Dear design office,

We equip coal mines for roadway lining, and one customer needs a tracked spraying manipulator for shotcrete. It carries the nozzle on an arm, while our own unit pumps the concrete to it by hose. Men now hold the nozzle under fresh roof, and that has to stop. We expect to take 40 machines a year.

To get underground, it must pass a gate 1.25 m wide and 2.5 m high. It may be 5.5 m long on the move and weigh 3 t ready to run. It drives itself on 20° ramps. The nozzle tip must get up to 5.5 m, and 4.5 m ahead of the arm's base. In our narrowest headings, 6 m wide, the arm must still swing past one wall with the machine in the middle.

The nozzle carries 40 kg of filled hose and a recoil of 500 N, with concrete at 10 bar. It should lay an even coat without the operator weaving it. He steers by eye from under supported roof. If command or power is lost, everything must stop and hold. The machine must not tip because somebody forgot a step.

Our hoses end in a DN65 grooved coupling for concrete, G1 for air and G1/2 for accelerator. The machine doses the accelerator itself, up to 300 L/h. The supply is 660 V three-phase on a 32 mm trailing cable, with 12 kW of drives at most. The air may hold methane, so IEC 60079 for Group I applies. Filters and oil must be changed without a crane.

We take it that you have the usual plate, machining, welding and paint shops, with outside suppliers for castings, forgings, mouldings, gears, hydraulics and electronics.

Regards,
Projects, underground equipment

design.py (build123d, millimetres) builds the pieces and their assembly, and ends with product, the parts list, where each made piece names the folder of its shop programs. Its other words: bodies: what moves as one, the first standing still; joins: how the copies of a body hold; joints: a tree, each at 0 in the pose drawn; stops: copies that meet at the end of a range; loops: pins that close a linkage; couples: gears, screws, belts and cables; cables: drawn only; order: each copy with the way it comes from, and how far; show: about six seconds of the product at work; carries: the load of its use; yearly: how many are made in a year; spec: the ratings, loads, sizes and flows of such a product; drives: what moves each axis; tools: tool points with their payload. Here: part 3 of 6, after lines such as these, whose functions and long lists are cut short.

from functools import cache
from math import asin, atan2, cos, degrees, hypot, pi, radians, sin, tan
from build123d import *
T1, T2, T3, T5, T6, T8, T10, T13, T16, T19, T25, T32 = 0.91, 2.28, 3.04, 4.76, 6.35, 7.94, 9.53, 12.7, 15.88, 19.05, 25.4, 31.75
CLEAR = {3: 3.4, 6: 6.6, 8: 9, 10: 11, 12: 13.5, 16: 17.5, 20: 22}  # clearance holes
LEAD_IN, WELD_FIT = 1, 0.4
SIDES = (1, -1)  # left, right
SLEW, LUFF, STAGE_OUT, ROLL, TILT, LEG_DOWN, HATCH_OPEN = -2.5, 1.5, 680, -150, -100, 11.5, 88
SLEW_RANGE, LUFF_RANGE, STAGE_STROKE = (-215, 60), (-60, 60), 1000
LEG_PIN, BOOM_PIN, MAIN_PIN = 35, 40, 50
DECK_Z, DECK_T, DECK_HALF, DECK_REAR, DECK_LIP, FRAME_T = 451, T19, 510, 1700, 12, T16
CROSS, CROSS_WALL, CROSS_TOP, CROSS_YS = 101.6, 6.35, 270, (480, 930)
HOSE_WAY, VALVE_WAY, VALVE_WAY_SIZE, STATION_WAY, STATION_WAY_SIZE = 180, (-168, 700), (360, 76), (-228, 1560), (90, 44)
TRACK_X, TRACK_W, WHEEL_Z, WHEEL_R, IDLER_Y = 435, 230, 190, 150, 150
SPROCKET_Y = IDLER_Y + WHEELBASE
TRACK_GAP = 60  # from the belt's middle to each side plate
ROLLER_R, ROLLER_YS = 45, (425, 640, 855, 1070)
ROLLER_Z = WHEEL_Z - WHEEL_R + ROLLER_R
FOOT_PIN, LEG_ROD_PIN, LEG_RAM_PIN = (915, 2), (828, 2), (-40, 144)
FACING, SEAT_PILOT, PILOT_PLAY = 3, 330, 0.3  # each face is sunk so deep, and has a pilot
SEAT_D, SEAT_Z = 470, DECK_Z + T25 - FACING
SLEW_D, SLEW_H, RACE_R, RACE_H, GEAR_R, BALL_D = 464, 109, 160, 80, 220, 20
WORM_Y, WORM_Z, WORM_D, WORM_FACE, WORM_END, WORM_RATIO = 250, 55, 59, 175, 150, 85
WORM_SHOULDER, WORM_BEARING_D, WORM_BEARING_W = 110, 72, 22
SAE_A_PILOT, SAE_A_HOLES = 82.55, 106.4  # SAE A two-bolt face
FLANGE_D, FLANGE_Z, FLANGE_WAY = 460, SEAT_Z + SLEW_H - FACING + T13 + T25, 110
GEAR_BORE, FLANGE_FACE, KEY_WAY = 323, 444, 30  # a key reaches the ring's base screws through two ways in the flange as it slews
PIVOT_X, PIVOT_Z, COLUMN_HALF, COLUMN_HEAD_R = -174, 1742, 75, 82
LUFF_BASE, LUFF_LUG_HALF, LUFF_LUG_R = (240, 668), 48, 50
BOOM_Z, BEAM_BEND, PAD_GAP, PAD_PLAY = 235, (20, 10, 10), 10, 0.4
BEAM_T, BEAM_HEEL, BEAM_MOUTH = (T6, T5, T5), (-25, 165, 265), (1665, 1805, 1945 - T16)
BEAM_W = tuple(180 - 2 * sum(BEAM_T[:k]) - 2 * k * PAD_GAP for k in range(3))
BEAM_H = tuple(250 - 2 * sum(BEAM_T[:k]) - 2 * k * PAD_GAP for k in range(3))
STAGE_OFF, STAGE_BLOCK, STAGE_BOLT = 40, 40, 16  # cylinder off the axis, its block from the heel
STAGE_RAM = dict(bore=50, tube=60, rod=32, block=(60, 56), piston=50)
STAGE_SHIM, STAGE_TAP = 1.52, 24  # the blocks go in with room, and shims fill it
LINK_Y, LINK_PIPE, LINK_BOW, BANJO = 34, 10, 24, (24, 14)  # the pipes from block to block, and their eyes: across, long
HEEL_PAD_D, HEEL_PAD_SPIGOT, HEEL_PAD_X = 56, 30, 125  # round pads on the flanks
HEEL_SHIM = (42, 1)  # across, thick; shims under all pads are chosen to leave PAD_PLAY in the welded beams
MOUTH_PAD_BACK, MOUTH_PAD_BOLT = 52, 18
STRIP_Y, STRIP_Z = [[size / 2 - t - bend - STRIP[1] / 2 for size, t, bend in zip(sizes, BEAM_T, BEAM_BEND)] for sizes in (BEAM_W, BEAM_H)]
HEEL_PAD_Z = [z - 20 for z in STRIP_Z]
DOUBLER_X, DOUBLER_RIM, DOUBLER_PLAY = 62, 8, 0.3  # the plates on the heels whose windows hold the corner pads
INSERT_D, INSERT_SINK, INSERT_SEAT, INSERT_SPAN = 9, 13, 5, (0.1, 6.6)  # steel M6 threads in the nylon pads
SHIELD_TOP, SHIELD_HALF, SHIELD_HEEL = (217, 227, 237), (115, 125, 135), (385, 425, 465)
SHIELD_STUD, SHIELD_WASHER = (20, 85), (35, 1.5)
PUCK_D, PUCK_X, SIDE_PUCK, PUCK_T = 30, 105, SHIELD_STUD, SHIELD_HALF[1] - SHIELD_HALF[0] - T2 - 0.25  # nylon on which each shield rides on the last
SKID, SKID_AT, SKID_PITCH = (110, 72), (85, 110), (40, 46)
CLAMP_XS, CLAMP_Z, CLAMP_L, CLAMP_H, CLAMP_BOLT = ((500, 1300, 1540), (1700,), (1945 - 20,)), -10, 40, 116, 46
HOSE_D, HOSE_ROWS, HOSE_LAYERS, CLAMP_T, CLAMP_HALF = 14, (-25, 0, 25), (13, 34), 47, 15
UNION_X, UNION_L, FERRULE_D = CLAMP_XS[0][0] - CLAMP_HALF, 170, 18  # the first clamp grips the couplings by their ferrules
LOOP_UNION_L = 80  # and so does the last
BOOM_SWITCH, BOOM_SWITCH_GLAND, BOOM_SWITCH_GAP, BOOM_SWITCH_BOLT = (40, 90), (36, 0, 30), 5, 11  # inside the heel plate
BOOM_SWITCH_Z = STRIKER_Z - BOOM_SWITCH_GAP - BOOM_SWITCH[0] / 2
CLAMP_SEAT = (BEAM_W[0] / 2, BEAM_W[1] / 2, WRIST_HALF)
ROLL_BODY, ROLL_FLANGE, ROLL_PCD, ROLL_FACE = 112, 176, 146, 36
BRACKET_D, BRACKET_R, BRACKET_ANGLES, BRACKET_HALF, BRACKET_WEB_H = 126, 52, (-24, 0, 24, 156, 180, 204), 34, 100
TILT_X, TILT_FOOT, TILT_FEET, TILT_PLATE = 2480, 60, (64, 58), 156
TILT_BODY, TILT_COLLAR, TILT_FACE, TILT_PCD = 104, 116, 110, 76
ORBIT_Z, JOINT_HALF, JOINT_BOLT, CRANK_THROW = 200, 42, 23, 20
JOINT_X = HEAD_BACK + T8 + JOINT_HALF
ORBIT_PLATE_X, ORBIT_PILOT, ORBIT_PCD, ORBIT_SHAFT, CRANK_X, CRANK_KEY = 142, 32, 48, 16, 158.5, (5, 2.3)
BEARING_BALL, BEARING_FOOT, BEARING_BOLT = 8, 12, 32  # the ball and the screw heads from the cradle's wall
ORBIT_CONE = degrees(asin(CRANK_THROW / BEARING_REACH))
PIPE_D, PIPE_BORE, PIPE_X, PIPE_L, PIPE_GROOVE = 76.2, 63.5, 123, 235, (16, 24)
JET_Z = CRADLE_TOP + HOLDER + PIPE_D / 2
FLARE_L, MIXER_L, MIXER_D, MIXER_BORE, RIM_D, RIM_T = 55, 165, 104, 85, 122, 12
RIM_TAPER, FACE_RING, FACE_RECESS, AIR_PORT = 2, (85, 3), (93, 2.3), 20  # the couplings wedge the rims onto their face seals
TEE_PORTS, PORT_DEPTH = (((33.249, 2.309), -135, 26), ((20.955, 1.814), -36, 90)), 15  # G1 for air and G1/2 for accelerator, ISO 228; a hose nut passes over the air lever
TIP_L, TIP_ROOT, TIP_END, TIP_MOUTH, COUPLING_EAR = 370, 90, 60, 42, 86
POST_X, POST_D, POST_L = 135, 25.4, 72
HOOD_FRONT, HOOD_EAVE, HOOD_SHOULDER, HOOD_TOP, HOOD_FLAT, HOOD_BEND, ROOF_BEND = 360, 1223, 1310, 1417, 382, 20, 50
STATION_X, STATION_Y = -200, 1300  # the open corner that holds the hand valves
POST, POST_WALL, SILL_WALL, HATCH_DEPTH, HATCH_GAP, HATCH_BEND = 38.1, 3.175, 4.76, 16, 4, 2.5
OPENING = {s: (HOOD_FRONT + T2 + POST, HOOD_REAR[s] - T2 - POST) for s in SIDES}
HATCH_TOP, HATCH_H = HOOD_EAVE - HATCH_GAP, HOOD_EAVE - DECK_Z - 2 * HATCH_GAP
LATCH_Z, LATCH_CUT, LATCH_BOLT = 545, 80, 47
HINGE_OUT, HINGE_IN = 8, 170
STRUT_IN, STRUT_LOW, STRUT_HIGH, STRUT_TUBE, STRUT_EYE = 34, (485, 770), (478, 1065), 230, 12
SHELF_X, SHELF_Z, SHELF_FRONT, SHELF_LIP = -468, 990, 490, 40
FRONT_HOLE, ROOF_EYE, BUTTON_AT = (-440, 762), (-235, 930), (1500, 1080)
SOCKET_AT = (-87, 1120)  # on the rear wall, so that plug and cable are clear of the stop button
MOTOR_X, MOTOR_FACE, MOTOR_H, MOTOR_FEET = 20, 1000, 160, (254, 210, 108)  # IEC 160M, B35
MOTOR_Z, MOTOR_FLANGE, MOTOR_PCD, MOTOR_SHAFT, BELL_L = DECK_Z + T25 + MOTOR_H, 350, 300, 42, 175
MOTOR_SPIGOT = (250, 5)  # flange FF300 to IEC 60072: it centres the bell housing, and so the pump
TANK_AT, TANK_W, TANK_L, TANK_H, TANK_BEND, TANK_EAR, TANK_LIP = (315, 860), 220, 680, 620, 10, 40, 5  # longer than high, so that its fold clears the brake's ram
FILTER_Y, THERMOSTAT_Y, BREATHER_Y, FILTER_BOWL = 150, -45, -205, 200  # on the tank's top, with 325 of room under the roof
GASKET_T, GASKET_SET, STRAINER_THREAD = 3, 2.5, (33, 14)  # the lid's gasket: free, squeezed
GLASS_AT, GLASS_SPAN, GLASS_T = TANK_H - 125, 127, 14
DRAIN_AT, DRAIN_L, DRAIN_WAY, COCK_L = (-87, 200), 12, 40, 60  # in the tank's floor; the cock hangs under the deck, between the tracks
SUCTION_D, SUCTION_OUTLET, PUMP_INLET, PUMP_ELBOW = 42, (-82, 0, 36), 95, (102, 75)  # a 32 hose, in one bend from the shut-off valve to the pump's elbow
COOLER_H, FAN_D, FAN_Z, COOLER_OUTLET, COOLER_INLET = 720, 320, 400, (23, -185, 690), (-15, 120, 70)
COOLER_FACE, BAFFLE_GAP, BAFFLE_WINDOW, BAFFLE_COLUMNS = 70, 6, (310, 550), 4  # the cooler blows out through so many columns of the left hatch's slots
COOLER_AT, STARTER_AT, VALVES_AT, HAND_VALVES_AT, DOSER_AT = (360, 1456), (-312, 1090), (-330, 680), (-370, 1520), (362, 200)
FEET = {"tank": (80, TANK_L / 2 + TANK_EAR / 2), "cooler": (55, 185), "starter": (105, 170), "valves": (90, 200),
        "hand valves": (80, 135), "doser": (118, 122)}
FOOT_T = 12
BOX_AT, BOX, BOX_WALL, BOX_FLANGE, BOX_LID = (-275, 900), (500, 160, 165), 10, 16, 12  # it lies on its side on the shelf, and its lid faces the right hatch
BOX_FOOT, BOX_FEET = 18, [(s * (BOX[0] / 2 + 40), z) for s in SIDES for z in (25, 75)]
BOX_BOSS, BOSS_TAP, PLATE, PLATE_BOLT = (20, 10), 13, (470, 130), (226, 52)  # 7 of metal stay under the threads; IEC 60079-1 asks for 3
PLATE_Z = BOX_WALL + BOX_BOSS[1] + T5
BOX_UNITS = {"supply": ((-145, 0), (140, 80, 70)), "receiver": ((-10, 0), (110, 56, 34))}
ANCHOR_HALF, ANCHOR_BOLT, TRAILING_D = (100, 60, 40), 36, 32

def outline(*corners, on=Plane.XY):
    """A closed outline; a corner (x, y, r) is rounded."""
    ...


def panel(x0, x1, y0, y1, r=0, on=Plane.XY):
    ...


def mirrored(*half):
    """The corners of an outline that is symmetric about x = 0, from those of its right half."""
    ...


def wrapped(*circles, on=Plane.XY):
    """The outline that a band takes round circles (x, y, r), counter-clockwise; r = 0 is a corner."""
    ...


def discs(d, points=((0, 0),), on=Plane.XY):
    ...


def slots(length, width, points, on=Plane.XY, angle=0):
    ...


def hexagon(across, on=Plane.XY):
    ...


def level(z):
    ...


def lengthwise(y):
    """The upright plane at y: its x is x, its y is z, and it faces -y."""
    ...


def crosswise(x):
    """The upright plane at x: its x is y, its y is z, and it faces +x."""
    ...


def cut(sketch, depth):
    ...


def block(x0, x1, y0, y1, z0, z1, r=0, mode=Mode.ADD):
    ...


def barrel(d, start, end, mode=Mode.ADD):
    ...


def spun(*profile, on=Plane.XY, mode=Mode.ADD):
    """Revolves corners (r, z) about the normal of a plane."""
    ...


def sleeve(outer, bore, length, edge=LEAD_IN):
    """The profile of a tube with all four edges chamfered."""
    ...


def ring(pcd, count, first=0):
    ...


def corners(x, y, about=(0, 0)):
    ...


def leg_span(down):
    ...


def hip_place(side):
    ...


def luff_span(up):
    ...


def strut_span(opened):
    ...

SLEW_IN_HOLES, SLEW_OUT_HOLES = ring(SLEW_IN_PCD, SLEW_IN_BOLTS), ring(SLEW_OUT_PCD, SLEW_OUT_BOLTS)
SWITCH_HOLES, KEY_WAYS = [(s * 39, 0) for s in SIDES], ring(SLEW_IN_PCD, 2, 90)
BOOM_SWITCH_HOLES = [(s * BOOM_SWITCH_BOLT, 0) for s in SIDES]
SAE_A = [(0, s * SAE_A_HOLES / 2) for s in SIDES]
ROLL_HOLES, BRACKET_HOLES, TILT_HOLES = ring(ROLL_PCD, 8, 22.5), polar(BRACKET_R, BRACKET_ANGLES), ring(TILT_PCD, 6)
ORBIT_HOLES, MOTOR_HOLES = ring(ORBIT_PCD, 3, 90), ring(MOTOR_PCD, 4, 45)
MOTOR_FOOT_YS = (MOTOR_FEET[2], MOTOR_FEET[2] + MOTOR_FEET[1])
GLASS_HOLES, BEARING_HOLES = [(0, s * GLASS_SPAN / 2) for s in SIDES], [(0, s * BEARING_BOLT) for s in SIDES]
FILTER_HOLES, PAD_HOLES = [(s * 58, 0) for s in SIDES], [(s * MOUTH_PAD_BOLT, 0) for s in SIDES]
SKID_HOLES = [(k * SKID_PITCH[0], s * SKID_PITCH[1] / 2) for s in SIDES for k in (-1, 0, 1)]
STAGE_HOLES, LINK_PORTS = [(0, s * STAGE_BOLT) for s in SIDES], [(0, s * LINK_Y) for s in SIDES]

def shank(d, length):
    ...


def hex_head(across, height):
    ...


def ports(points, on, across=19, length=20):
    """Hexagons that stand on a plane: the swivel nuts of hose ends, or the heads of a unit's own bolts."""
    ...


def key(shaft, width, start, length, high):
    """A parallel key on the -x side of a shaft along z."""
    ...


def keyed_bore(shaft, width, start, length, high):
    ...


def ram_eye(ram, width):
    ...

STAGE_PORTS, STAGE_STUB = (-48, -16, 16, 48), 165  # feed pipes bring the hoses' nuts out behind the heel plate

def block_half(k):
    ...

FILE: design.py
def stage_block(k):
    """A cross block that is bolted between the walls of beam k; those in the middle beam have ports for the link pipes."""
    (length, high), half, lead = STAGE_RAM["block"], block_half(k), 3
    end = length / 2
    extrude(outline(*mirrored((half - lead, -end), (half, lead - end), (half, end - lead), (half - lead, end)), on=crosswise(-high / 2)), amount=high)
    for side in SIDES:
        cut(discs(12, STAGE_HOLES, lengthwise(side * half)), side * STAGE_TAP)
    if k == 1:
        cut(discs(14, LINK_PORTS, level(-end)), PORT_DEPTH)


@cache
def make_link_pipe():  # its bow takes up the error in the blocks' spacing
    (across, length), eyes = BANJO, [(s * STAGE_OFF, 0) for s in SIDES]
    with BuildPart() as pipe:
        with BuildLine(level(length / 2)) as bow:
            ThreePointArc(eyes[0], (0, LINK_BOW), eyes[1])
        sweep(discs(LINK_PIPE, on=Plane(bow.line @ 0, z_dir=bow.line % 0)))
        extrude(discs(across, eyes), amount=length)
        cut(discs(14.2, eyes), length)
    return pipe.part


@cache
def make_banjo_bolt():  # DIN 7643
    with BuildPart() as bolt:
        hex_head(19, 6)
        shank(14, 26)
    return bolt.part


@cache
def make_stage_barrel(k):
    gland, floor = STAGE_RAM["block"][0] / 2, STAGE_RAM["block"][0] / 2 + STAGE_STROKE + STAGE_RAM["piston"]
    with BuildPart() as tube:
        stage_block(k)
        barrel(STAGE_RAM["tube"], (0, 0, gland), (0, 0, floor + 18))
        barrel(STAGE_RAM["bore"], (0, 0, gland), (0, 0, floor), Mode.SUBTRACT)
        barrel(STAGE_RAM["rod"] + 0.1, (0, 0, -gland), (0, 0, gland), Mode.SUBTRACT)
    return tube.part


@cache
def make_stage_rod(k):  # the oil comes through the hollow rod
    end = BEAM_HEEL[2] - BEAM_HEEL[1] + STAGE_RAM["block"][0] / 2 + STAGE_STROKE + STAGE_RAM["piston"]
    with BuildPart() as rod:
        barrel(STAGE_RAM["rod"], (0, 0, BOOM_PIN / 2), (0, 0, end))
        barrel(STAGE_RAM["bore"] - 0.1, (0, 0, end - STAGE_RAM["piston"]), (0, 0, end))
        if k == 1:
            extrude(discs(14, [(0, y) for y in STAGE_PORTS], level(-STAGE_STUB)), amount=STAGE_STUB - 24)
            ports([(0, y) for y in STAGE_PORTS], level(-STAGE_STUB), length=24)
            ram_eye(dict(eye=64, pin=BOOM_PIN), BEAM_W[0] - 2 * T6 - 2)
        else:
            stage_block(1)
    return rod.part


@cache
def make_boom_switch():  # senses on its +y side
    half, length = BOOM_SWITCH[0] / 2, BOOM_SWITCH[1]
    with BuildPart() as switch:
        block(-half, half, -half, half, 0, length, 4)
        barrel(16, (0, *BOOM_SWITCH_GLAND[1:]), BOOM_SWITCH_GLAND)
        cut(discs(6, BOOM_SWITCH_HOLES), 13)
    return switch.part


# ---- Slew drive: the worm lies along x ----
def ball_race():
    with Locations((0, 0, RACE_H / 2 + 8)):
        Torus(RACE_R, BALL_D / 2 + 0.05, mode=Mode.SUBTRACT)


def worm_plane(x):
    return Plane((x, WORM_Y, WORM_Z), x_dir=(0, 0, 1), z_dir=(-1, 0, 0))


@cache
def make_slew_housing():
    wall, foot, clear = SLEW_D / 2, (SEAT_PILOT - PILOT_PLAY) / 2, FACING + 2
    with BuildPart() as housing:
        spun((HOSE_WAY / 2 + 15, 0), (foot, 0), (foot, clear), (wall, clear), (wall, SLEW_H - 6), (wall - 8, SLEW_H - 6), (wall - 8, 12),
             (RACE_R - 1.5, 12), (RACE_R - 1.5, RACE_H), (HOSE_WAY / 2 + 15, RACE_H))
        barrel(96, (-WORM_FACE, WORM_Y, WORM_Z), (WORM_END, WORM_Y, WORM_Z))
        extrude(wrapped((0, -54, 14), (50, 0, 1), (0, 54, 14), (-50, 0, 1), on=worm_plane(-WORM_FACE)), amount=-18)
        spun((RACE_R, 12), (wall - 8, 12), (wall - 8, SLEW_H), (RACE_R, SLEW_H), mode=Mode.SUBTRACT)
        barrel(WORM_BEARING_D - 12, (-WORM_FACE, WORM_Y, WORM_Z), (WORM_END - 12, WORM_Y, WORM_Z), Mode.SUBTRACT)
        extrude(discs(WORM_BEARING_D, on=worm_plane(0)), amount=WORM_SHOULDER + WORM_BEARING_W + 0.05, both=True, mode=Mode.SUBTRACT)
        cut(discs(SAE_A_PILOT, on=worm_plane(-WORM_FACE)), -7)
        cut(discs(12, SAE_A, worm_plane(-WORM_FACE)), -18)
        cut(discs(6, SWITCH_HOLES, worm_plane(WORM_END)), 13)
        ball_race()
        cut(discs(CLEAR[16], SLEW_IN_HOLES), RACE_H)
    return housing.part


@cache
def make_slew_gear():
    with BuildPart() as gear:
        spun((GEAR_BORE / 2, 14), (GEAR_R, 14), (GEAR_R, SLEW_H), (GEAR_BORE / 2, SLEW_H))
        ball_race()
        cut(discs(16, SLEW_OUT_HOLES, level(SLEW_H)), -32)
    return gear.part


@cache
def make_slew_balls():
    with BuildPart() as row:
        spun((RACE_R - 1, -4), (RACE_R + 1, -4), (RACE_R + 1, 4), (RACE_R - 1, 4))
        with PolarLocations(RACE_R, 36):
            Sphere(BALL_D / 2, rotation=(0, 90, 0))
    return row.part


@cache
def make_slew_seal():
    with BuildPart() as seal:
        spun((GEAR_R + 0.05, 0), (SLEW_D / 2 - 8, 0), (SLEW_D / 2 - 8, 8), (GEAR_R + 0.05, 8))
    return seal.part


@cache
def make_slew_worm():
    with BuildPart() as worm:
        spun((0, -WORM_END + 14), (20, -WORM_END + 14), (20, -WORM_SHOULDER), (24, -WORM_SHOULDER), (24, -55), (WORM_D / 2, -50), (WORM_D / 2, 50), (24, 55),
             (24, WORM_SHOULDER), (20, WORM_SHOULDER), (20, WORM_FACE - 14), (0, WORM_FACE - 14))
        keyed_bore(25, 8, WORM_FACE - 56, 42, 3.3)
    return worm.part


@cache
def make_worm_bearing():
    with BuildPart() as bearing:
        spun(*sleeve(WORM_BEARING_D, 40.1, WORM_BEARING_W))
    return bearing.part


@cache
def make_slew_switch():  # geared cam switch on the worm's free end
    with BuildPart() as switch:
        spun((0, 0), (46, 0), (46, 6), (32, 6), (32, 64), (28, 68), (0, 68))
        barrel(20, (0, -28, 30), (0, -52, 30))
        cut(discs(CLEAR[6], SWITCH_HOLES), 6)
    return switch.part


@cache
def make_slew_motor():
    with BuildPart() as motor:
        spun((12.6, -6), (SAE_A_PILOT / 2 - 0.05, -6), (SAE_A_PILOT / 2 - 0.05, 0), (41, 0), (41, 45), (43, 47), (43, 135), (41, 137), (41, 150), (43, 152), (43, 176),
             (38, 182), (0, 182), (0, 150), (30, 150), (30, 120), (12.6, 120))
        extrude(wrapped((0, -54, 14), (44, 0, 1), (0, 54, 14), (-44, 0, 1)), amount=14)
        block(35, 48, -36, 36, 56, 128, 4)  # port face
        ports(ring(56, 4, 45), level(182), 13, 5)
        cut(discs(12.6 * 2), 14)
        cut(discs(CLEAR[12], SAE_A), 14)
    return motor.part


@cache
def make_slew_valve():
    with BuildPart() as valve:
        block(48, 92, -40, 40, 52, 132, 4)
        ports([(70, s * 18) for s in SIDES], level(132))
        ports(corners(26, 26, (0, 92)), crosswise(92), 13, 5)
        extrude(hexagon(22, Plane((70, 0, 100), z_dir=(0, 1, 0))), amount=52, both=True)
    return valve.part


@cache
def make_slew_motor_shaft():
    with BuildPart() as shaft:
        spun((0, -54), (12.5, -54), (12.5, 120.2), (29.8, 120.2), (29.8, 149.8), (0, 149.8))
        key(25, 8, -50, 32, 3)
    return shaft.part


# ---- Wrist actuators: helical splines turn a piston's travel into rotation ----
def actuator_shaft(back, front, face, d):
    spun((0, back), (44, back), (44, back + 20), (30, back + 20), (30, front + 0.3), (d / 2, front + 0.3), (d / 2, face), (0, face))


def actuator_room(back, front):
    spun((0, back - 0.2), (44.1, back - 0.2), (44.1, back + 20.2), (30.1, back + 20.2), (30.1, back + 35), (45, back + 35), (45, front - 30), (30.1, front - 30),
         (30.1, front), (0, front), mode=Mode.SUBTRACT)


@cache
def make_roll_housing():
    with BuildPart() as housing:
        spun((0, -260), (ROLL_BODY / 2 - 3, -260), (ROLL_BODY / 2, -257), (ROLL_BODY / 2, 0), (ROLL_FLANGE / 2, 0), (ROLL_FLANGE / 2, 19), (ROLL_FLANGE / 2 - 3, 22), (0, 22))
        actuator_room(-245, 22)
        cut(discs(CLEAR[10], ROLL_HOLES), 22)
        cut(discs(17.5, ROLL_HOLES, level(11)), 11)
    return housing.part


@cache
def make_roll_shaft():
    with BuildPart() as shaft:
        actuator_shaft(-245, 22, ROLL_FACE, BRACKET_D)
        barrel(40, (0, 0, ROLL_FACE), (0, 0, ROLL_FACE + 6))
        cut(discs(10, BRACKET_HOLES, level(ROLL_FACE)), -13.7)
    return shaft.part


@cache
def make_tilt_housing():
    r, (y, z) = TILT_BODY / 2, TILT_FEET
    with BuildPart() as housing:
        spun((0, -112), (r - 8, -112), (r - 8, -102), (r, -100), (r, 68), (TILT_COLLAR / 2, 72), (TILT_COLLAR / 2, 92), (0, 92))
        extrude(discs(12, ring(64, 6), level(-112)), amount=-7)
        block(-TILT_FOOT, -20, -42, 42, -z - 18, z + 18)
        for side in SIDES:
            block(-TILT_FOOT, 15 - TILT_FOOT, -y - 14, y + 14, side * z - 18, side * z + 18)
        actuator_room(-90, 92)
        cut(discs(CLEAR[10], corners(y, z), crosswise(-TILT_FOOT)), 15)
    return housing.part


@cache
def make_tilt_shaft():
    with BuildPart() as shaft:
        actuator_shaft(-90, 92, TILT_FACE, TILT_COLLAR)
        barrel(30, (0, 0, TILT_FACE), (0, 0, TILT_FACE + 6))
        cut(discs(10, TILT_HOLES, level(TILT_FACE)), -15)
    return shaft.part


@cache
def make_tilt_valve():
    r = TILT_BODY / 2
    with BuildPart() as valve:
        block(r, r + 32, -28, 28, -20, 55, 3)
        ports(corners(19, 27, (0, 17)), crosswise(r + 32), 10, 4)
        for y in (-14, 14):
            extrude(hexagon(19, Plane((r + 16, y, -20))), amount=-28)
    return valve.part


# ---- Orbit drive and nozzle ----
ORBIT_PORTS, ORBIT_ELBOW = (-22, -50), 78


@cache
def make_orbit_motor():
    with BuildPart() as motor:
        # the spring brake sits behind the motor
        spun((0, -185), (31, -185), (35, -181), (35, -140), (31, -140), (31, -104), (29, -104), (29, -92), (31, -92), (31, 0), (ORBIT_PILOT / 2, 0), (ORBIT_PILOT / 2, 5), (8.1, 5),
             (8.1, -85), (20, -85), (20, -110), (0, -110))
        for z in ORBIT_PORTS:
            barrel(16, (28, 0, z), (ORBIT_ELBOW + 8, 0, z))
        ports([(ORBIT_ELBOW, z) for z in ORBIT_PORTS], Plane.XZ, length=24)
        cut(discs(6, ORBIT_HOLES), -12)
    return motor.part

@cache
def make_orbit_shaft():
    end = CRANK_X + T25 - ORBIT_PLATE_X
    with BuildPart() as shaft:
        spun((0, -109.8), (19.8, -109.8), (19.8, -85.2), (ORBIT_SHAFT / 2, -85.2), (ORBIT_SHAFT / 2, end), (0, end))
        key(ORBIT_SHAFT, 5, end - 22, 20, 2)
    return shaft.part


@cache
def make_joint_yoke():
    """The flange faces -x; the ears carry the cross on the z axis."""
    with BuildPart() as yoke:
        extrude(panel(-32, 32, -32, 32, 8, crosswise(-JOINT_HALF)), amount=10)
        for side in SIDES:
            extrude(wrapped((10 - JOINT_HALF, 14, 0), (10 - JOINT_HALF, -14, 0), (0, 0, 13), on=level(side * 17)), amount=side * 10)
        extrude(discs(12.1), amount=27, both=True, mode=Mode.SUBTRACT)
        cut(discs(8, corners(JOINT_BOLT, JOINT_BOLT), crosswise(-JOINT_HALF)), 10)
    return yoke.part


@cache
def make_joint_cross():
    with BuildPart() as cross:
        Box(20, 20, 20)
        for on in (Plane.XY, Plane.XZ):
            extrude(discs(17, on=on), amount=16.9, both=True)
            extrude(discs(12, on=on), amount=27, both=True)
    return cross.part


@cache
def make_bearing_housing():
    with BuildPart() as housing:
        extrude(wrapped((0, -BEARING_BOLT, 10), (0, 0, 23), (0, BEARING_BOLT, 10), (0, 0, 23)), amount=14)
        with Locations((0, 0, BEARING_BALL)):
            Sphere(13.05, mode=Mode.SUBTRACT)
        cut(discs(26), 3)
        cut(discs(CLEAR[8], BEARING_HOLES), 14)
        cut(discs(15, BEARING_HOLES, level(BEARING_FOOT)), 2)
    return housing.part


@cache
def make_bearing_ball():
    with BuildPart() as ball:
        Sphere(13)
        Box(30, 30, 16, mode=Mode.INTERSECT)
        extrude(discs(16.04), amount=8, both=True, mode=Mode.SUBTRACT)
    return ball.part


@cache
def make_coupling_half():
    rim, lip, rise = RIM_D / 2, MIXER_D / 2 + 1, 2 * RIM_TAPER / (RIM_D - MIXER_D)
    side = (rim + 11, RIM_T), (rim + 7, RIM_T + 6), (lip, RIM_T + 6), (lip, RIM_T + RIM_TAPER - rise), (rim + 1, RIM_T - rise)
    with BuildPart() as half:
        spun(*side, *[(r, -z) for r, z in reversed(side)])
        block(-rim - 12, 1, -rim - 12, rim + 12, -2 * RIM_T, 2 * RIM_T, mode=Mode.SUBTRACT)
        extrude(slots(42, 30, [(s * (COUPLING_EAR - 2), 0) for s in SIDES], crosswise(1)), amount=14)
        cut(discs(CLEAR[12], [(COUPLING_EAR, 0)], crosswise(0)), 15)
        cut(discs(12, [(-COUPLING_EAR, 0)], crosswise(0)), 15)
    return half.part


@cache
def make_nozzle_tip():
    with BuildPart() as tip:
        spun((PIPE_BORE / 2, 0), (RIM_D / 2, 0), (RIM_D / 2, RIM_T), (MIXER_D / 2, RIM_T + RIM_TAPER), (TIP_ROOT / 2, RIM_T + RIM_TAPER), (TIP_ROOT / 2, 30),
             (TIP_END / 2, TIP_L - 3), (TIP_END / 2 - 3, TIP_L), (TIP_MOUTH / 2, TIP_L), (PIPE_BORE / 2, 30))
    return tip.part


@cache
def make_air_fitting():
    with BuildPart() as fitting:
        barrel(26, (0, 0, 0), (0, 0, 32))
        extrude(hexagon(30, level(5)), amount=8)
        barrel(31, (0, 0, 15), (0, 0, 32))  # ferrule
        barrel(AIR_PORT - 0.2, (0, 0, -7), (0, 0, 0))
        barrel(13, (0, 0, -7), (0, 0, 32), Mode.SUBTRACT)
    return fitting.part


@cache
def make_injector_tee():
    """x along the jet: air comes in at the rear, accelerator on top, and the mixture leaves to both sides."""
    _, mouth, high = TEE_PORTS[1]
    with BuildPart() as tee:
        block(-28, 28, -26, 26, 0, 52, 6)
        barrel(26, (0, -58, 26), (0, 58, 26))
        extrude(hexagon(30, Plane((0, 0, 26), z_dir=(0, 1, 0))), amount=36, both=True)
        for s in SIDES:
            barrel(31, (0, s * 39, 26), (0, s * 58, 26))  # ferrule
        barrel(34, (-28, 0, 26), (-65, 0, 26))
        barrel(40, (-113, 0, 26), (-135, 0, 26))
        extrude(hexagon(44, Plane((-65, 0, 26), z_dir=(-1, 0, 0))), amount=48)
        barrel(12, (-89, 0, 26), (-89, 0, 60))
        block(-135, -80, -9, 9, 60, 64, 4)
        barrel(22, (0, 0, 52), (0, 0, high - 4))
        ports([(0, 0)], level(56), 24, 12)
        barrel(30, (mouth, 0, high), (16, 0, high))
        barrel(8, (-10, 0, high), (-10, 0, high + 24))
        block(-16, 40, -6, 6, high + 22, high + 25, 3)
        shank(12, 18)
        barrel(16, (0, -58, 26), (0, 58, 26), Mode.SUBTRACT)
        barrel(22, (0, 0, 26), (-135, 0, 26), Mode.SUBTRACT)
        barrel(9, (0, 0, 26), (0, 0, high), Mode.SUBTRACT)
        barrel(12, (mouth, 0, high), (5, 0, high), Mode.SUBTRACT)
        for (d, _), x, z in TEE_PORTS:
            barrel(d, (x, 0, z), (x + PORT_DEPTH, 0, z), Mode.SUBTRACT)
    return tee.part


@cache
def make_pad_insert():
    (start, end), r = INSERT_SPAN, INSERT_D / 2 + 0.04  # over the knurl
    with BuildPart() as insert:
        spun((3, start), (r - 0.4, start), (r, start + 0.4), (r, INSERT_SEAT), (6, INSERT_SEAT), (6, end), (3, end))
    return insert.part


@cache
def make_heel_shim():
    with BuildPart() as shim:
        extrude(discs(HEEL_SHIM[0]), amount=HEEL_SHIM[1])
        cut(discs(HEEL_PAD_SPIGOT), HEEL_SHIM[1])
    return shim.part


@cache
def make_shield_washer(d):
    with BuildPart() as washer:
        extrude(discs(SHIELD_WASHER[0]), amount=SHIELD_WASHER[1])
        cut(discs(d + 0.4), SHIELD_WASHER[1])
    return washer.part


@cache
def make_hose_coupling():
    """Two crimped ferrules, their swivel nuts and the nipple between them."""
    middle = UNION_L / 2
    with BuildPart() as union:
        extrude(discs(HOSE_D + 2), amount=UNION_L)
        for s in SIDES:
            barrel(FERRULE_D, (0, 0, middle + s * 40), (0, 0, middle + s * middle))
            extrude(hexagon(17, level(middle + s * 10)), amount=s * 22)
        extrude(hexagon(17, level(middle)), amount=4, both=True)
        cut(discs(HOSE_D), UNION_L)
    return union.part


@cache
def make_loop_coupling():
    with BuildPart() as union:
        extrude(discs(HOSE_D + 2), amount=LOOP_UNION_L)
        extrude(discs(FERRULE_D), amount=24)
        extrude(hexagon(17, level(27)), amount=18)
        extrude(discs(FERRULE_D, on=level(LOOP_UNION_L)), amount=-2 * CLAMP_HALF - 2)
        cut(discs(HOSE_D), LOOP_UNION_L)
    return union.part


def clamp_block(d):
    block(-CLAMP_HALF, CLAMP_HALF, -CLAMP_H / 2, CLAMP_H / 2, 0, CLAMP_T, 4)
    extrude(discs(d, [(y, z) for y in HOSE_ROWS for z in HOSE_LAYERS], Plane.YZ), amount=CLAMP_HALF, both=True, mode=Mode.SUBTRACT)
    cut(discs(CLEAR[8], [(0, s * CLAMP_BOLT) for s in SIDES]), CLAMP_T)


@cache
def make_coupling_clamp():
    with BuildPart() as clamp:
        clamp_block(FERRULE_D)
    return clamp.part


@cache
def make_hose_clamp():
    with BuildPart() as clamp:
        clamp_block(HOSE_D)
    return clamp.part


# ---- Hatch fittings ----
@cache
def make_hinge_leaf():
    with BuildPart() as leaf:
        block(-40, 40, 0, 40, -HINGE_OUT, 3 - HINGE_OUT)
        barrel(15, (-40, 0, 0), (40, 0, 0))
        block(-20, 20, -9, 9, -9, 9, mode=Mode.SUBTRACT)
        barrel(8, (-20, 0, 0), (20, 0, 0))
    return leaf.part


@cache
def make_hinge_flap():
    with BuildPart() as flap:
        block(-40, 40, -40, -9, -HINGE_OUT, 3 - HINGE_OUT)
        block(-19.8, 19.8, -9, -2, -HINGE_OUT, 3 - HINGE_OUT)
        barrel(15, (-19.8, 0, 0), (19.8, 0, 0))
        barrel(8.1, (-20, 0, 0), (20, 0, 0), Mode.SUBTRACT)
    return flap.part


@cache
def make_latch_pan():
    half = LATCH_CUT / 2 - 0.5
    with BuildPart() as pan:
        block(-57, 57, -57, 57, 0, 2, 14)
        block(-half, half, -half, half, -17, 0, 8)
        barrel(20, (0, 0, -22), (0, 0, -17))
        block(2 - half, half - 2, 2 - half, half - 2, -15, 2, 6, Mode.SUBTRACT)
        barrel(12.1, (0, 0, -22), (0, 0, 0), Mode.SUBTRACT)
        cut(discs(CLEAR[6], corners(LATCH_BOLT, LATCH_BOLT)), 2)
    return pan.part


@cache
def make_latch_handle():  # the cam stands aside; a quarter turn puts it behind the sill
    with BuildPart() as handle:
        barrel(22, (0, 0, -15), (0, 0, -8))
        extrude(slots(66, 14, [(0, 0)], level(-9)), amount=9)
        barrel(12, (0, 0, -22), (0, 0, -15))
        extrude(wrapped((0, 0, 11), (57, 0, 9), on=level(-22)), amount=-4)
    return handle.part


def strut_eye():
    half = STRUT_EYE / 2 - 0.1
    barrel(18, (-half, 0, 0), (half, 0, 0))
    barrel(10.1, (-half, 0, 0), (half, 0, 0), Mode.SUBTRACT)


@cache
def make_strut_tube():
    with BuildPart() as tube:
        spun((0, 6), (4, 6), (4, 16), (11, 20), (11, STRUT_TUBE), (5.05, STRUT_TUBE), (5.05, STRUT_TUBE - 15), (9.5, STRUT_TUBE - 15), (9.5, 25), (0, 25))
        strut_eye()
    return tube.part


@cache
def make_strut_rod():
    face = STRUT_TUBE - 15 - strut_span(HATCH_OPEN)[0]
    with BuildPart() as rod:
        spun((0, face - 12), (9.4, face - 12), (9.4, face), (5, face), (5, -6), (0, -6))
        strut_eye()
    return rod.part


# ---- Power pack: z along the shaft, y up ----
@cache
def make_main_motor():
    wide, spigot, high = MOTOR_FEET[0] / 2, MOTOR_SPIGOT[0] / 2, MOTOR_SPIGOT[1]
    with BuildPart() as motor:
        spun((22.6, high), (spigot, high), (spigot, 0), (MOTOR_FLANGE / 2, 0), (MOTOR_FLANGE / 2, -18), (105, -18), (122, -55), (122, -450), (150, -450), (150, -570),
             (115, -610), (0, -610), (0, -470), (22.6, -470), (22.6, -400), (76, -400), (76, -90), (22.6, -90))
        with Locations(*[Rot(0, 0, angle) * Pos(134, 0, -255) for angle in (-15, 0, 15, 30, 45, 135, 150, 165, 180, 195)]):
            Box(30, 5, 370)
        block(-85, 85, 110, 270, -260, -80, 20)  # flameproof terminal box
        barrel(56, (-85, 200, -170), (-125, 200, -170))
        for side in SIDES:
            block(side * 55, side * (wide + 28), -MOTOR_H, FOOT_T - MOTOR_H, -MOTOR_FOOT_YS[1] - 35, 35 - MOTOR_FOOT_YS[0])
            block(side * 55, side * 80, -MOTOR_H, -85, -MOTOR_FOOT_YS[1] - 35, 35 - MOTOR_FOOT_YS[0])
        cut(discs(14.5, [(s * wide, -y) for s in SIDES for y in MOTOR_FOOT_YS], lengthwise(-MOTOR_H)), -FOOT_T)
        cut(discs(18.5, MOTOR_HOLES), -18)  # flange FF300 to IEC 60072
    return motor.part


@cache
def make_main_rotor():
    with BuildPart() as rotor:
        spun((0, -469.8), (22.5, -469.8), (22.5, -399.8), (75.4, -399.8), (75.4, -90.2), (22.5, -90.2), (22.5, 0), (MOTOR_SHAFT / 2, 0), (MOTOR_SHAFT / 2, 110), (0, 110))
        key(MOTOR_SHAFT, 12, 20, 85, 3)
    return rotor.part


@cache
def make_pump_coupling():
    with BuildPart() as coupling:
        spun((0, 55), (38, 55), (38, 95), (47, 95), (47, 135), (30, 135), (30, 162), (0, 162))
        keyed_bore(MOTOR_SHAFT, 12, 55, 55, 3.3)
        keyed_bore(19, 5, 125, 37, 2.3)
        barrel(8, (0, 0, 75), (38, 0, 75), Mode.SUBTRACT)
    return coupling.part


@cache
def make_bell_housing():
    recess, deep = (MOTOR_SPIGOT[0] + 0.05) / 2, MOTOR_SPIGOT[1] + 1
    with BuildPart() as bell:
        spun((recess, 0), (MOTOR_FLANGE / 2, 0), (MOTOR_FLANGE / 2, 18), (122, 18), (85, BELL_L), (SAE_A_PILOT / 2, BELL_L), (SAE_A_PILOT / 2, BELL_L - 16),
             (78, BELL_L - 16), (110, deep), (recess, deep))
        cut(discs(CLEAR[16], MOTOR_HOLES), 18)
        cut(discs(12, SAE_A, level(BELL_L)), -16)
    return bell.part


@cache
def make_gear_pump():
    reach, tail = PUMP_ELBOW
    with BuildPart() as pump:
        barrel(SAE_A_PILOT - 0.1, (0, 0, -6), (0, 0, 0))
        extrude(wrapped((0, -54, 14), (46, 0, 1), (0, 54, 14), (-46, 0, 1)), amount=14)
        barrel(76, (0, 0, 14), (0, 0, 50))
        block(-72, 42, -40, 40, 50, 140, 18)
        block(-66, 36, -36, 36, 140, 225, 16)
        block(30, 58, -33, 33, PUMP_INLET - 36, PUMP_INLET + 36)  # the elbow's flange, SAE 1 1/4 inch
        ports(corners(15, 29, (0, PUMP_INLET)), crosswise(58), 13, 6)
        barrel(40, (58, 0, PUMP_INLET), (reach, 0, PUMP_INLET))
        spun((0, -25), (25, -25, 20), (25, 30), (22, 30), (22, 35), (25, 35), (25, tail), (0, tail), on=Plane((reach, 0, PUMP_INLET)))
        ports([(-35, z) for z in (PUMP_INLET, 185)], lengthwise(30), 30, -30)
        spun((0, -6), (9.6, -6), (9.6, 70), (24, 70), (24, 190), (0, 190), mode=Mode.SUBTRACT)
        cut(discs(CLEAR[12], SAE_A), 14)
    return pump.part


@cache
def make_pump_shaft():
    with BuildPart() as shaft:
        spun((0, -48), (9.5, -48), (9.5, 70.2), (23.8, 70.2), (23.8, 189.8), (0, 189.8))
        key(19, 5, -45, 28, 2)
    return shaft.part


def unit_base(name):
    x, y = FEET[name]
    block(-x - 17, x + 17, -y - 17, y + 17, 0, FOOT_T, 8)
    cut(discs(CLEAR[12], corners(x, y)), FOOT_T)


FILTER_PORTS, THERMOSTAT_GLAND = ((0, 72, 34), (-48, 48, 34)), (-48, 0, 40)  # return and case drain


@cache
def make_return_filter():
    with BuildPart() as head:
        spun((0, -FILTER_BOWL), (40, -FILTER_BOWL), (43, 10 - FILTER_BOWL), (43, 0), (46, 0), (46, 56), (42, 56), (42, 66), (0, 66))
        ports([(0, 0)], level(66), 27, 10)  # the cap unscrews, and the element lifts out
        extrude(slots(140, 40, [(0, 0)]), amount=10)
        for d, tip in zip((36, 17), FILTER_PORTS):
            barrel(d, (0, 0, tip[2]), tip)
        cut(discs(CLEAR[8], FILTER_HOLES), 10)
    return head.part


@cache
def make_suction_strainer():
    with BuildPart() as strainer:
        extrude(hexagon(41), amount=12)
        spun((0, 12), (35, 12), (35, 20), (33, 20), (33, 114), (35, 114), (35, 122), (0, 122))
        shank(*STRAINER_THREAD)
        barrel(26, (0, 0, -STRAINER_THREAD[1]), (0, 0, 20), Mode.SUBTRACT)
        barrel(62, (0, 0, 20), (0, 0, 118), Mode.SUBTRACT)
    return strainer.part


@cache
def make_suction_valve():
    x, _, z = SUCTION_OUTLET
    with BuildPart() as valve:
        extrude(hexagon(41), amount=8)
        spun((0, 8), (29, 8), (29, 2 * z - 8, 12), (0, 2 * z - 8))
        barrel(40, (0, 0, z), (x, 0, z))
        ports([(0, z)], crosswise(-32), 46, -20)  # the hose's swivel nut and ferrule
        barrel(50, (-55, 0, z), SUCTION_OUTLET)
        barrel(14, (0, 0, z), (0, 44, z))
        block(-10, 90, 40, 45, z - 9, z + 9)  # lever, open
        shank(*STRAINER_THREAD)
        barrel(26, (0, 0, -STRAINER_THREAD[1]), (0, 0, z + 18), Mode.SUBTRACT)
        barrel(32, (0, 0, z), SUCTION_OUTLET, Mode.SUBTRACT)
    return valve.part


@cache
def make_oil_thermostat():
    with BuildPart() as switch:
        extrude(hexagon(30), amount=14)
        spun((0, 14), (28, 14), (28, 62, 6), (0, 62))
        barrel(20, (0, 0, THERMOSTAT_GLAND[2]), THERMOSTAT_GLAND)
        shank(20, 12)
        barrel(12, (0, 0, -12), (0, 0, -220))
    return switch.part


@cache
def make_breather():
    with BuildPart() as cap:
        extrude(hexagon(30), amount=14)
        spun((0, 14), (36, 14), (38, 18), (38, 52), (30, 60), (0, 60))
        shank(20, 12)
    return cap.part


@cache
def make_level_glass():
    with BuildPart() as glass:
        extrude(slots(160, 34, [(0, 0)], angle=90), amount=GLASS_T)
        cut(discs(10.2, GLASS_HOLES), GLASS_T)
    return glass.part


@cache
def make_drain_socket():
    with BuildPart() as socket:
        spun(*sleeve(30, 16, DRAIN_L, LEAD_IN / 2))
    return socket.part


@cache
def make_drain_cock():
    with BuildPart() as cock:
        extrude(hexagon(24), amount=COCK_L)
        barrel(30, (0, 0, 22), (0, 0, COCK_L - 12))
        block(-24, 0, -5, 5, 30, 40)  # square for a key
        shank(16, DRAIN_L)
        barrel(10, (0, 0, -DRAIN_L), (0, 0, COCK_L), Mode.SUBTRACT)
        cut(discs(16, on=level(COCK_L)), -DRAIN_L - 2)
    return cock.part


@cache
def make_drain_plug():
    with BuildPart() as plug:
        spun((0, 0), (12, 0), (12, 5), (11, 6), (0, 6))
        cut(hexagon(8, level(0)), 6)
        shank(16, DRAIN_L)
    return plug.part


@cache
def make_oil_cooler():
    with BuildPart() as cooler:
        unit_base("cooler")
        block(5, COOLER_FACE, -165, 165, FOOT_T, COOLER_H, 6)
        with Locations(*[(COOLER_FACE, 0, FAN_Z + 24 * k) for k in range(-11, 11)]):
            Box(16, 290, 10, mode=Mode.SUBTRACT)
        barrel(FAN_D, (5, 0, FAN_Z), (-45, 0, FAN_Z))
        barrel(70, (-45, 0, FAN_Z), (-120, 0, FAN_Z))  # hydraulic fan motor, and its pipe to the core
        barrel(22, (-95, 0, FAN_Z), (-95, 0, COOLER_INLET[2]))
        barrel(26, (-110, 0, COOLER_INLET[2]), (5, 0, COOLER_INLET[2]))
        ports([COOLER_INLET[1:]], crosswise(COOLER_INLET[0]), 27)
        ports([COOLER_OUTLET[::2]], lengthwise(COOLER_OUTLET[1]), 32, -20)
    return cooler.part


SECTIONS, SECTION_PORT, END_PLATE = [40 * k - 140 for k in range(8)], 22, 172  # slew, roll, tilt, two stages, luff, two tracks
LEVERS, HAND_PORTS, HAND_ENDS = (-50, 0, 50), (-40, 0), 90  # two legs and the orbit
HAND_VALVES_H, BLOCKER_AT, BLOCKER_THREAD, BLOCKER_H = 215, (42, -20), (22, 28), 100  # the cartridge in the feed of the two leg sections
BANK_GLANDS = {"coils": (25, -212, 215), "limits": (75, -212, 80)}


@cache
def make_valve_bank():
    with BuildPart() as bank:
        unit_base("valves")
        block(-55, 55, -187, 187, FOOT_T, 190, 4)
        with Locations(*[(0, y, 150) for y in SECTIONS]):
            Box(220, 37, 50)  # flameproof coil housings
            Cylinder(15, 236, rotation=(0, 90, 0))
        block(-72, 72, -200, 158, 102, 126, 4)  # their wiring ducts
        block(-60, 60, -237, -187, 55, 190, 6)  # and terminal box
        barrel(34, BANK_GLANDS["coils"], Vector(BANK_GLANDS["coils"]) - (0, 0, 25))
        barrel(26, BANK_GLANDS["limits"], Vector(BANK_GLANDS["limits"]) - (22, 0, 0))
        ports([(s * SECTION_PORT, y) for s in SIDES for y in SECTIONS], level(190))
        ports([(s * 38, END_PLATE) for s in SIDES], level(190), 27)  # pressure and tank
        barrel(14, (0, END_PLATE, 190), (0, END_PLATE, 315))
        barrel(64, (-18, END_PLATE, 340), (14, END_PLATE, 340))  # pressure gauge
    return bank.part


@cache
def make_hand_valves():
    with BuildPart() as bank:
        unit_base("hand valves")
        block(-45, 45, -100, 100, FOOT_T, 110, 6)
        block(-85, 75, -112, 112, 110, HAND_VALVES_H, 8)
        cut(discs(BLOCKER_THREAD[0], [BLOCKER_AT], level(HAND_VALVES_H)), -BLOCKER_THREAD[1] - 4)
        ports([(x, y) for x in HAND_PORTS for y in LEVERS], level(HAND_VALVES_H))
        ports([(40, s * HAND_ENDS) for s in SIDES], level(HAND_VALVES_H), 27)
        ports([(85, 190), (85, 140)], crosswise(-85), 32, -20)  # take-off for a hand tool
        for y in LEVERS:
            barrel(36, (-85, y, 170), (-125, y, 170))
            barrel(10, (-108, y, 180), (-118, y, 300))
            with Locations((-118, y, 305)):
                Sphere(16)
    return bank.part


@cache
def make_blocking_valve():
    with BuildPart() as valve:
        extrude(hexagon(27), amount=14)
        spun((0, 14), (25, 14), (25, BLOCKER_H - 20, 4), (10, BLOCKER_H - 20), (10, BLOCKER_H), (0, BLOCKER_H))
        shank(*BLOCKER_THREAD)
    return valve.part


STARTER_EARTHS = (136, -115, 100), (60, 100, 446)
STARTER_GLANDS = {"doser": (-115, 0, 30), "control": (-80, 0, 30), "buttons": (-45, 0, 30), "supply": (10, 0, 46), "motor": (80, 0, 46), "pilot": (-115, 1, 30),
                  "thermostat": (-45, 1, 30)}  # y, row, d
STARTER_ROWS = (385, 330)


@cache
def make_starter():
    with BuildPart() as starter:
        unit_base("starter")
        block(-90, 120, -150, 150, FOOT_T, 430, 25)
        barrel(280, (-90, 0, 240), (-122, 0, 240))
        extrude(discs(16, [(y, 240 + z) for y, z in ring(250, 10)], crosswise(-122)), amount=-9)
        block(-140, -122, -50, 50, 230, 250, 4)  # isolating handle
        for tip, back in zip(STARTER_EARTHS, ((-16, 0, 0), (0, 0, -16))):
            barrel(14, tip, Vector(tip) + back)
        for y, row, d in STARTER_GLANDS.values():
            barrel(d, (120, y, STARTER_ROWS[row]), (150, y, STARTER_ROWS[row]))
    return starter.part


LID_HOLES = [(k * (BOX[0] / 4 + 2), s * (BOX[1] / 2 + 4)) for s in SIDES for k in range(-2, 3)]
BOX_GLAND_Z, BOX_GLAND_L = 130, 22
BOX_GLANDS = {"coils": (1, -45, 14), "boom": (1, -10, 6), "right leg": (1, 19, 6), "left leg": (1, 48, 6),
              "blocker": (-1, -48, 8), "aerial": (-1, -16, 5), "control": (-1, 16, 10), "pilot": (-1, 48, 10)}  # front or rear end, y, cable


@cache
def make_control_box():
    x, y, high = BOX[0] / 2, BOX[1] / 2, BOX[2]
    with BuildPart() as box:
        block(-x, x, -y, y, 0, high, 12)
        block(-x - BOX_FLANGE, x + BOX_FLANGE, -y - BOX_FLANGE, y + BOX_FLANGE, high - BOX_FLANGE, high, 14)
        for s in SIDES:
            block(s * (x - 40), s * (x + 56), -y - BOX_FOOT, -y, 10, 90)
        block(BOX_WALL - x, x - BOX_WALL, BOX_WALL - y, y - BOX_WALL, BOX_WALL, high, 6, Mode.SUBTRACT)
        extrude(discs(BOX_BOSS[0], corners(*PLATE_BOLT), level(BOX_WALL)), amount=BOX_BOSS[1])
        for end, at, cable in BOX_GLANDS.values():
            extrude(discs(cable + 20, [(at, BOX_GLAND_Z)], crosswise(end * x)), amount=end * BOX_GLAND_L)
            cut(discs(cable + 0.5, [(at, BOX_GLAND_Z)], crosswise(end * (x - BOX_WALL))), end * (BOX_WALL + BOX_GLAND_L))
        cut(discs(CLEAR[8], BOX_FEET, lengthwise(-y)), BOX_FOOT)
        cut(discs(8, LID_HOLES, level(high)), -BOX_FLANGE)
        cut(discs(6, corners(*PLATE_BOLT), level(PLATE_Z - T5)), -BOSS_TAP)
    return box.part


@cache
def make_control_lid():
    x, y = BOX[0] / 2 + BOX_FLANGE, BOX[1] / 2 + BOX_FLANGE
    with BuildPart() as lid:
        block(-x, x, -y, y, 0, BOX_LID, 14)
        cut(discs(CLEAR[8], LID_HOLES), BOX_LID)
    return lid.part


@cache
def make_box_unit(name):
    length, width, high = BOX_UNITS[name][1]
    with BuildPart() as unit:
        block(-length / 2, length / 2, -width / 2, width / 2, 0, high, 3)
        block(-12, 12, -width / 2 - 20, width / 2 + 20, 0, 3, 3)
        cut(discs(CLEAR[6], [(0, s * (width / 2 + 12)) for s in SIDES]), 3)
    return unit.part


@cache
def make_button_box():
    with BuildPart() as box:
        block(-56, 56, -96, 96, 0, 6, 8)
        block(-42, 42, -70, 70, 6, 70, 12)
        barrel(26, (-19, -38, 70), (-19, -38, 82))  # start
        barrel(26, (19, -38, 70), (19, -38, 76))  # doser: off, remote, on
        block(16, 22, -50, -26, 76, 90, 2)
        barrel(22, (0, 0, 0), (0, 0, -14))
        cut(discs(CLEAR[8], corners(45, 85)), 6)
    return box.part


@cache
def make_stop_button():
    with BuildPart() as button:
        spun((0, 0), (12, 0), (12, 14), (25, 16), (25, 24, 4), (0, 28))
    return button.part


@cache
def make_aerial():
    with BuildPart() as aerial:
        spun((0, 0), (40, 0), (38, 22, 10), (0, 22))
        shank(12, 18)
    return aerial.part


@cache
def make_cable_anchor():
    """Half of the clamp; its face is z = 0, and its bore flares at both ends."""
    (long, wide, high), r = ANCHOR_HALF, TRAILING_D / 2
    flare = (0, wide / 2), (r + 8, wide / 2), (r, wide / 2 - 12, 15)
    with BuildPart() as half:
        block(-long / 2, long / 2, -wide / 2, wide / 2, 0, high, 8)
        spun(*flare, *[(x, -y, *more) for x, y, *more in reversed(flare)], on=Plane.XZ, mode=Mode.SUBTRACT)
        cut(discs(CLEAR[10], [(s * ANCHOR_BOLT, 0) for s in SIDES]), high)
    return half.part


@cache
def make_supply_socket():
    with BuildPart() as socket:
        block(-54, 54, -54, 54, 0, 6, 10)
        spun((0, -18), (24, -18), (24, 0), (38, 0), (38, 80), (42, 80), (42, 100), (32, 100), (32, 50), (0, 50))
        extrude(discs(8, ring(34, 4), level(50)), amount=30)
        cut(discs(CLEAR[8], corners(42, 42)), 6)
    return socket.part


# ---- Accelerator dosing pump: its head points to -y ----
DOSER_MOTOR, DOSER_CASE_H, DOSER_HEAD_Z = (-42, -45), 292, 150


@cache
def make_doser_case():
    with BuildPart() as case:
        unit_base("doser")
        extrude(outline((-135, FOOT_T), (135, FOOT_T), (135, 200, 30), (60, DOSER_CASE_H - 14, 30), (-135, DOSER_CASE_H - 14, 20), on=crosswise(-98)), amount=196)
        barrel(170, (*DOSER_MOTOR, DOSER_CASE_H - 20), (*DOSER_MOTOR, DOSER_CASE_H))
        barrel(120, (0, -135, DOSER_HEAD_Z), (0, -225, DOSER_HEAD_Z))
        barrel(110, (98, 55, 135), (112, 55, 135))
        ports([(40, 205)], crosswise(98), 22, 10)  # oil plug
        barrel(30, (98, -75, 155), (103, -75, 155))  # sight glass
        back = Plane((0, 135, 200), x_dir=(-1, 0, 0), z_dir=(0, DOSER_CASE_H - 14 - 200, 135 - 60))
        extrude(panel(-90, 90, 16, 92, 8, back), amount=7)  # cover
        ports(corners(76, 25, (0, 54)), back.offset(7), 13, 5)
    return case.part


@cache
def make_doser_motor():
    with BuildPart() as motor:
        spun((0, 0), (84, 0), (84, 14), (66, 18), (66, 215), (76, 215), (76, 315, 36), (0, 315))
        with Locations(*[Rot(0, 0, angle) * Pos(70, 0, 120) for angle in range(-30, 211, 20)]):
            Box(14, 4, 170)
        barrel(104, (0, -50, 118), (0, -130, 118))
        barrel(136, (0, -130, 118), (0, -200, 118))
        barrel(156, (0, -200, 118), (0, -216, 118))
        barrel(90, (0, -216, 118), (0, -224, 118))
        ports([(x, 118 + z) for x, z in ring(128, 4, 45)], lengthwise(-216), 13, 6)
        barrel(56, (60, -165, 118), (115, -165, 118))
        barrel(34, (115, -165, 118), (150, -165, 118))
    return motor.part


@cache
def make_doser_head():
    with BuildPart() as head:
        barrel(136, (0, 0, 0), (0, -20, 0))
        barrel(104, (0, -20, 0), (0, -130, 0))
        ports(ring(120, 6), lengthwise(-20), 12, 7)
        ports(ring(72, 4, 45), lengthwise(-130), 13, 5)
        for side in SIDES:
            valve = Plane((0, -92, 0), z_dir=(0, 0, side))
            spun((0, 40), (26, 40), (26, 78), (34, 78), (34, 104), (16, 104), (16, 140), (44.5, 140), (44.5, 154), (0, 154), on=valve)
            cut(discs(15.9, ring(60.3, 4, 45), valve.offset(140)), 14)  # flange 1/2 inch, class 150, ASME B16.5
            cut(discs(15, on=valve.offset(104)), 50)
    return head.part


@cache
def make_doser_knob():
    with BuildPart() as knob:
        spun((0, 0), (24, 0), (24, 22), (36, 22), (36, 54), (32, 58), (0, 58))
    return knob.part


# ---- Where the links stand ----
FLIP, UP, DOWN = Rot(180, 0, 0), (0, 0, 1), (0, 0, -1)
GROUND = Location()
COLUMN = Rot(0, 0, SLEW - 90)
BOOM = COLUMN * Pos(PIVOT_X, 0, PIVOT_Z) * Rot(0, -LUFF, 0)
BEAM = [BOOM * Pos(k * STAGE_OUT, 0, BOOM_Z) for k in range(3)]
ROLLED = BEAM[2] * Rot(ROLL, 0, 0)
HEAD = ROLLED * Pos(TILT_X, 0, 0) * Rot(0, 0, TILT)
CRADLE = HEAD * Pos(JOINT_X, 0, ORBIT_Z) * Rot(0, 0, ORBIT_CONE)
ORBIT = HEAD * Pos(0, 0, ORBIT_Z) * crosswise(ORBIT_PLATE_X).location
CRANK = ORBIT * Pos(0, 0, CRANK_X - ORBIT_PLATE_X)
JET = CRADLE * Pos(PIPE_X, 0, JET_Z) * Plane.YZ.location
MIXER = JET * Pos(0, 0, PIPE_L + FLARE_L)
TEE = CRADLE * Pos(PIPE_X + POST_X, 0, JET_Z + PIPE_D / 2 + POST_L)
HIP = [hip_place(s) for s in SIDES]
LEG = [hip * Rot(0, LEG_DOWN, 0) for hip in HIP]
FOOT = [leg * Pos(FOOT_PIN[0], 0, FOOT_PIN[1]) * Rot(0, -LEG_DOWN, 0) for leg in LEG]
SEAT, COLUMN_FOOT = Pos(0, 0, SEAT_Z), COLUMN * Pos(0, 0, FLANGE_Z)
WORM, SLEW_MOTOR = [SEAT * worm_plane(x).location for x in (0, -WORM_FACE)]
SWITCH = SEAT * worm_plane(WORM_END).location * FLIP
MOTOR = Pos(MOTOR_X, 0, MOTOR_Z) * lengthwise(MOTOR_FACE).location
CONTROL = Plane((*BOX_AT, SHELF_Z + T5 + BOX_FOOT + BOX[1] / 2), x_dir=(0, -1, 0), z_dir=(-1, 0, 0)).location
TANK = Pos(*TANK_AT, DECK_Z + T8)
TANK_TOP, DOSER = TANK * Pos(0, 0, TANK_H + T8), Pos(*DOSER_AT, DECK_Z)
BUTTONS = Plane((STATION_X, *BUTTON_AT), x_dir=(0, -1, 0), z_dir=(-1, 0, 0)).location
SOCKET = Plane((SOCKET_AT[0], DECK_REAR, SOCKET_AT[1]), x_dir=(-1, 0, 0), z_dir=(0, 1, 0)).location
OPENED = (0, HATCH_OPEN)
HINGE = [Plane((s * (DECK_HALF + HINGE_OUT), sum(OPENING[s]) / 2, HOOD_EAVE - HATCH_GAP / 2), x_dir=(0, s, 0), z_dir=(s, 0, 0)).location for s in SIDES]
SWUNG = [hinge * Rot(-angle, 0, 0) for hinge, angle in zip(HINGE, OPENED)]
DOOR = [swung * Pos(0, -HATCH_GAP / 2, -HINGE_OUT) for swung in SWUNG]
LATCH = [door * Pos(0, LATCH_Z - HATCH_TOP, 0) for door in DOOR]
HALF_OPENING = [(OPENING[s][1] - OPENING[s][0]) / 2 for s in SIDES]


def axle(side, y, z):
    """On a track's middle plane, with z pointing outboard."""
    return Plane((side * TRACK_X, y, z), x_dir=(0, 1, 0), z_dir=(side, 0, 0)).location


def seats(frame, points, z=0, under=False):
    return [frame * Pos(x, y, z) * (FLIP if under else GROUND) for x, y in points]


def flanks(frame, half, t):
    """Two plates t thick whose outer faces lie half to each side of a link."""
    return [frame * lengthwise(y).location for y in (half, t - half)]


def outward(frame, point, half):
    """On each side of a link at (x, z), with z pointing outward."""
    return [frame * Pos(point[0], s * half, point[1]) * Rot(-90 * s, 0, 0) for s in SIDES]


def inward(frame, point, half):
    return [at * FLIP for at in outward(frame, point, half)]


def aimed(frame, point, slope):
    """A cylinder's base pin, with z along the cylinder."""
    return frame * Pos(point[0], 0, point[1]) * Rot(0, 90 - slope, 0)


def round_mouth(k, inset=0):
    """Over the eight pads in the mouth of beam k, with z pointing outward."""
    faces = ((STRIP_Y[k + 1], BEAM_H[k]), (STRIP_Z[k + 1], BEAM_W[k])) * 2
    return [BEAM[k] * Rot(90 * n, 0, 0) * Pos(BEAM_MOUTH[k] - MOUTH_PAD_BACK, s * aside, size / 2 - inset) for n, (aside, size) in enumerate(faces) for s in SIDES]


def flat(lists):
    return [item for items in lists for item in items]


def rib_root(side, z, slope):
    """On a track's inner plate, against the rear cross beam: x along the rib, y inboard."""
    root = Pos(side * (TRACK_X - TRACK_GAP - T13), CROSS_YS[1] + CROSS / 2, z) * Rot(slope, 0, 0)
    return root * Plane((0, T10 / 2 * tan(radians(abs(slope))), -side * T10 / 2), x_dir=(0, 1, 0), z_dir=(0, 0, side)).location


def strut_base(n, end):
    """The lower pivot of a gas strut: z along the strut, x toward the middle of the hatch."""
    side, slope = SIDES[n], radians(strut_span(OPENED[n])[1])
    y = sum(OPENING[side]) / 2 + end * (HALF_OPENING[n] - STRUT_IN)
    return Plane((side * STRUT_LOW[0], y, STRUT_LOW[1]), x_dir=(0, -end, 0), z_dir=(side * cos(slope), 0, sin(slope))).location


SPROCKETS, IDLERS = [[axle(s, y, WHEEL_Z) for s in SIDES] for y in (SPROCKET_Y, IDLER_Y)]
ROLLERS = [axle(s, y, ROLLER_Z) for s in SIDES for y in ROLLER_YS]
LEG_RAMS = [aimed(hip, LEG_RAM_PIN, leg_span(LEG_DOWN)[1]) * Rot(0, 0, 180) for hip in HIP]
LUFF_RAM_AT = aimed(COLUMN, LUFF_BASE, luff_span(LUFF)[1])
STRUTS = [(n, end) for n in range(2) for end in SIDES]
STRUT_LOWS = [strut_base(n, end) for n, end in STRUTS]
STRUT_HIGHS = [at * Pos(0, 0, strut_span(OPENED[n])[0]) for at, (n, _) in zip(STRUT_LOWS, STRUTS)]
STAGE_BLOCKS = [(1, BEAM_HEEL[1] + STAGE_BLOCK, -STAGE_OFF), (1, BEAM_HEEL[1] + STAGE_BLOCK, STAGE_OFF), (2, BEAM_HEEL[2] + STAGE_BLOCK, STAGE_OFF)]
STAGE_AT = [aimed(BEAM[k], (x, z), 0) for k, x, z in STAGE_BLOCKS]
HEEL_SWITCH = BEAM[0] * Pos(0, 0, BOOM_SWITCH_Z) * crosswise(BEAM_HEEL[0]).location
SHIELD_AT = [BEAM[k] * Pos(SHIELD_HEEL[k], 0, 0) for k in range(3)]

CLAMPS = [BEAM[k] * Pos(x, 0, CLAMP_Z) * lengthwise(-CLAMP_SEAT[k]).location for k in range(3) for x in CLAMP_XS[k]]
ROOF_PUCKS = [SHIELD_AT[k] * Pos(PUCK_X, 0, SHIELD_TOP[k]) for k in (1, 2)]
PUCKS, SKIDS = outward(SHIELD_AT[1], SIDE_PUCK, SHIELD_HALF[1]) + ROOF_PUCKS, outward(SHIELD_AT[2], SKID_AT, SHIELD_HALF[2])
PUCK_SCREWS = PUCKS + flat(seats(at, SKID_HOLES) for at in SKIDS)
MOUTH_SHIMS = [at * FLIP for k in (0, 1) for at in round_mouth(k, BEAM_T[k])]
MOUTH_PADS = [at * Pos(0, 0, T1) for at in MOUTH_SHIMS]
HEELS = {k: [BEAM[k] * Pos(BEAM_HEEL[k], 0, 0) * turn for turn in (GROUND, FLIP)] for k in (1, 2)}
DOUBLERS = {k: [at * Pos(DOUBLER_X, 0, BEAM_H[k] / 2) for at in HEELS[k]] for k in HEELS}
CORNER_SHIMS = [at * Pos(0, s * STRIP_Y[k], 0) for k in HEELS for at in DOUBLERS[k] for s in SIDES]
HEEL_SHIMS = flat(outward(at, (HEEL_PAD_X, HEEL_PAD_Z[k]), BEAM_W[k] / 2) for k in HEELS for at in HEELS[k])
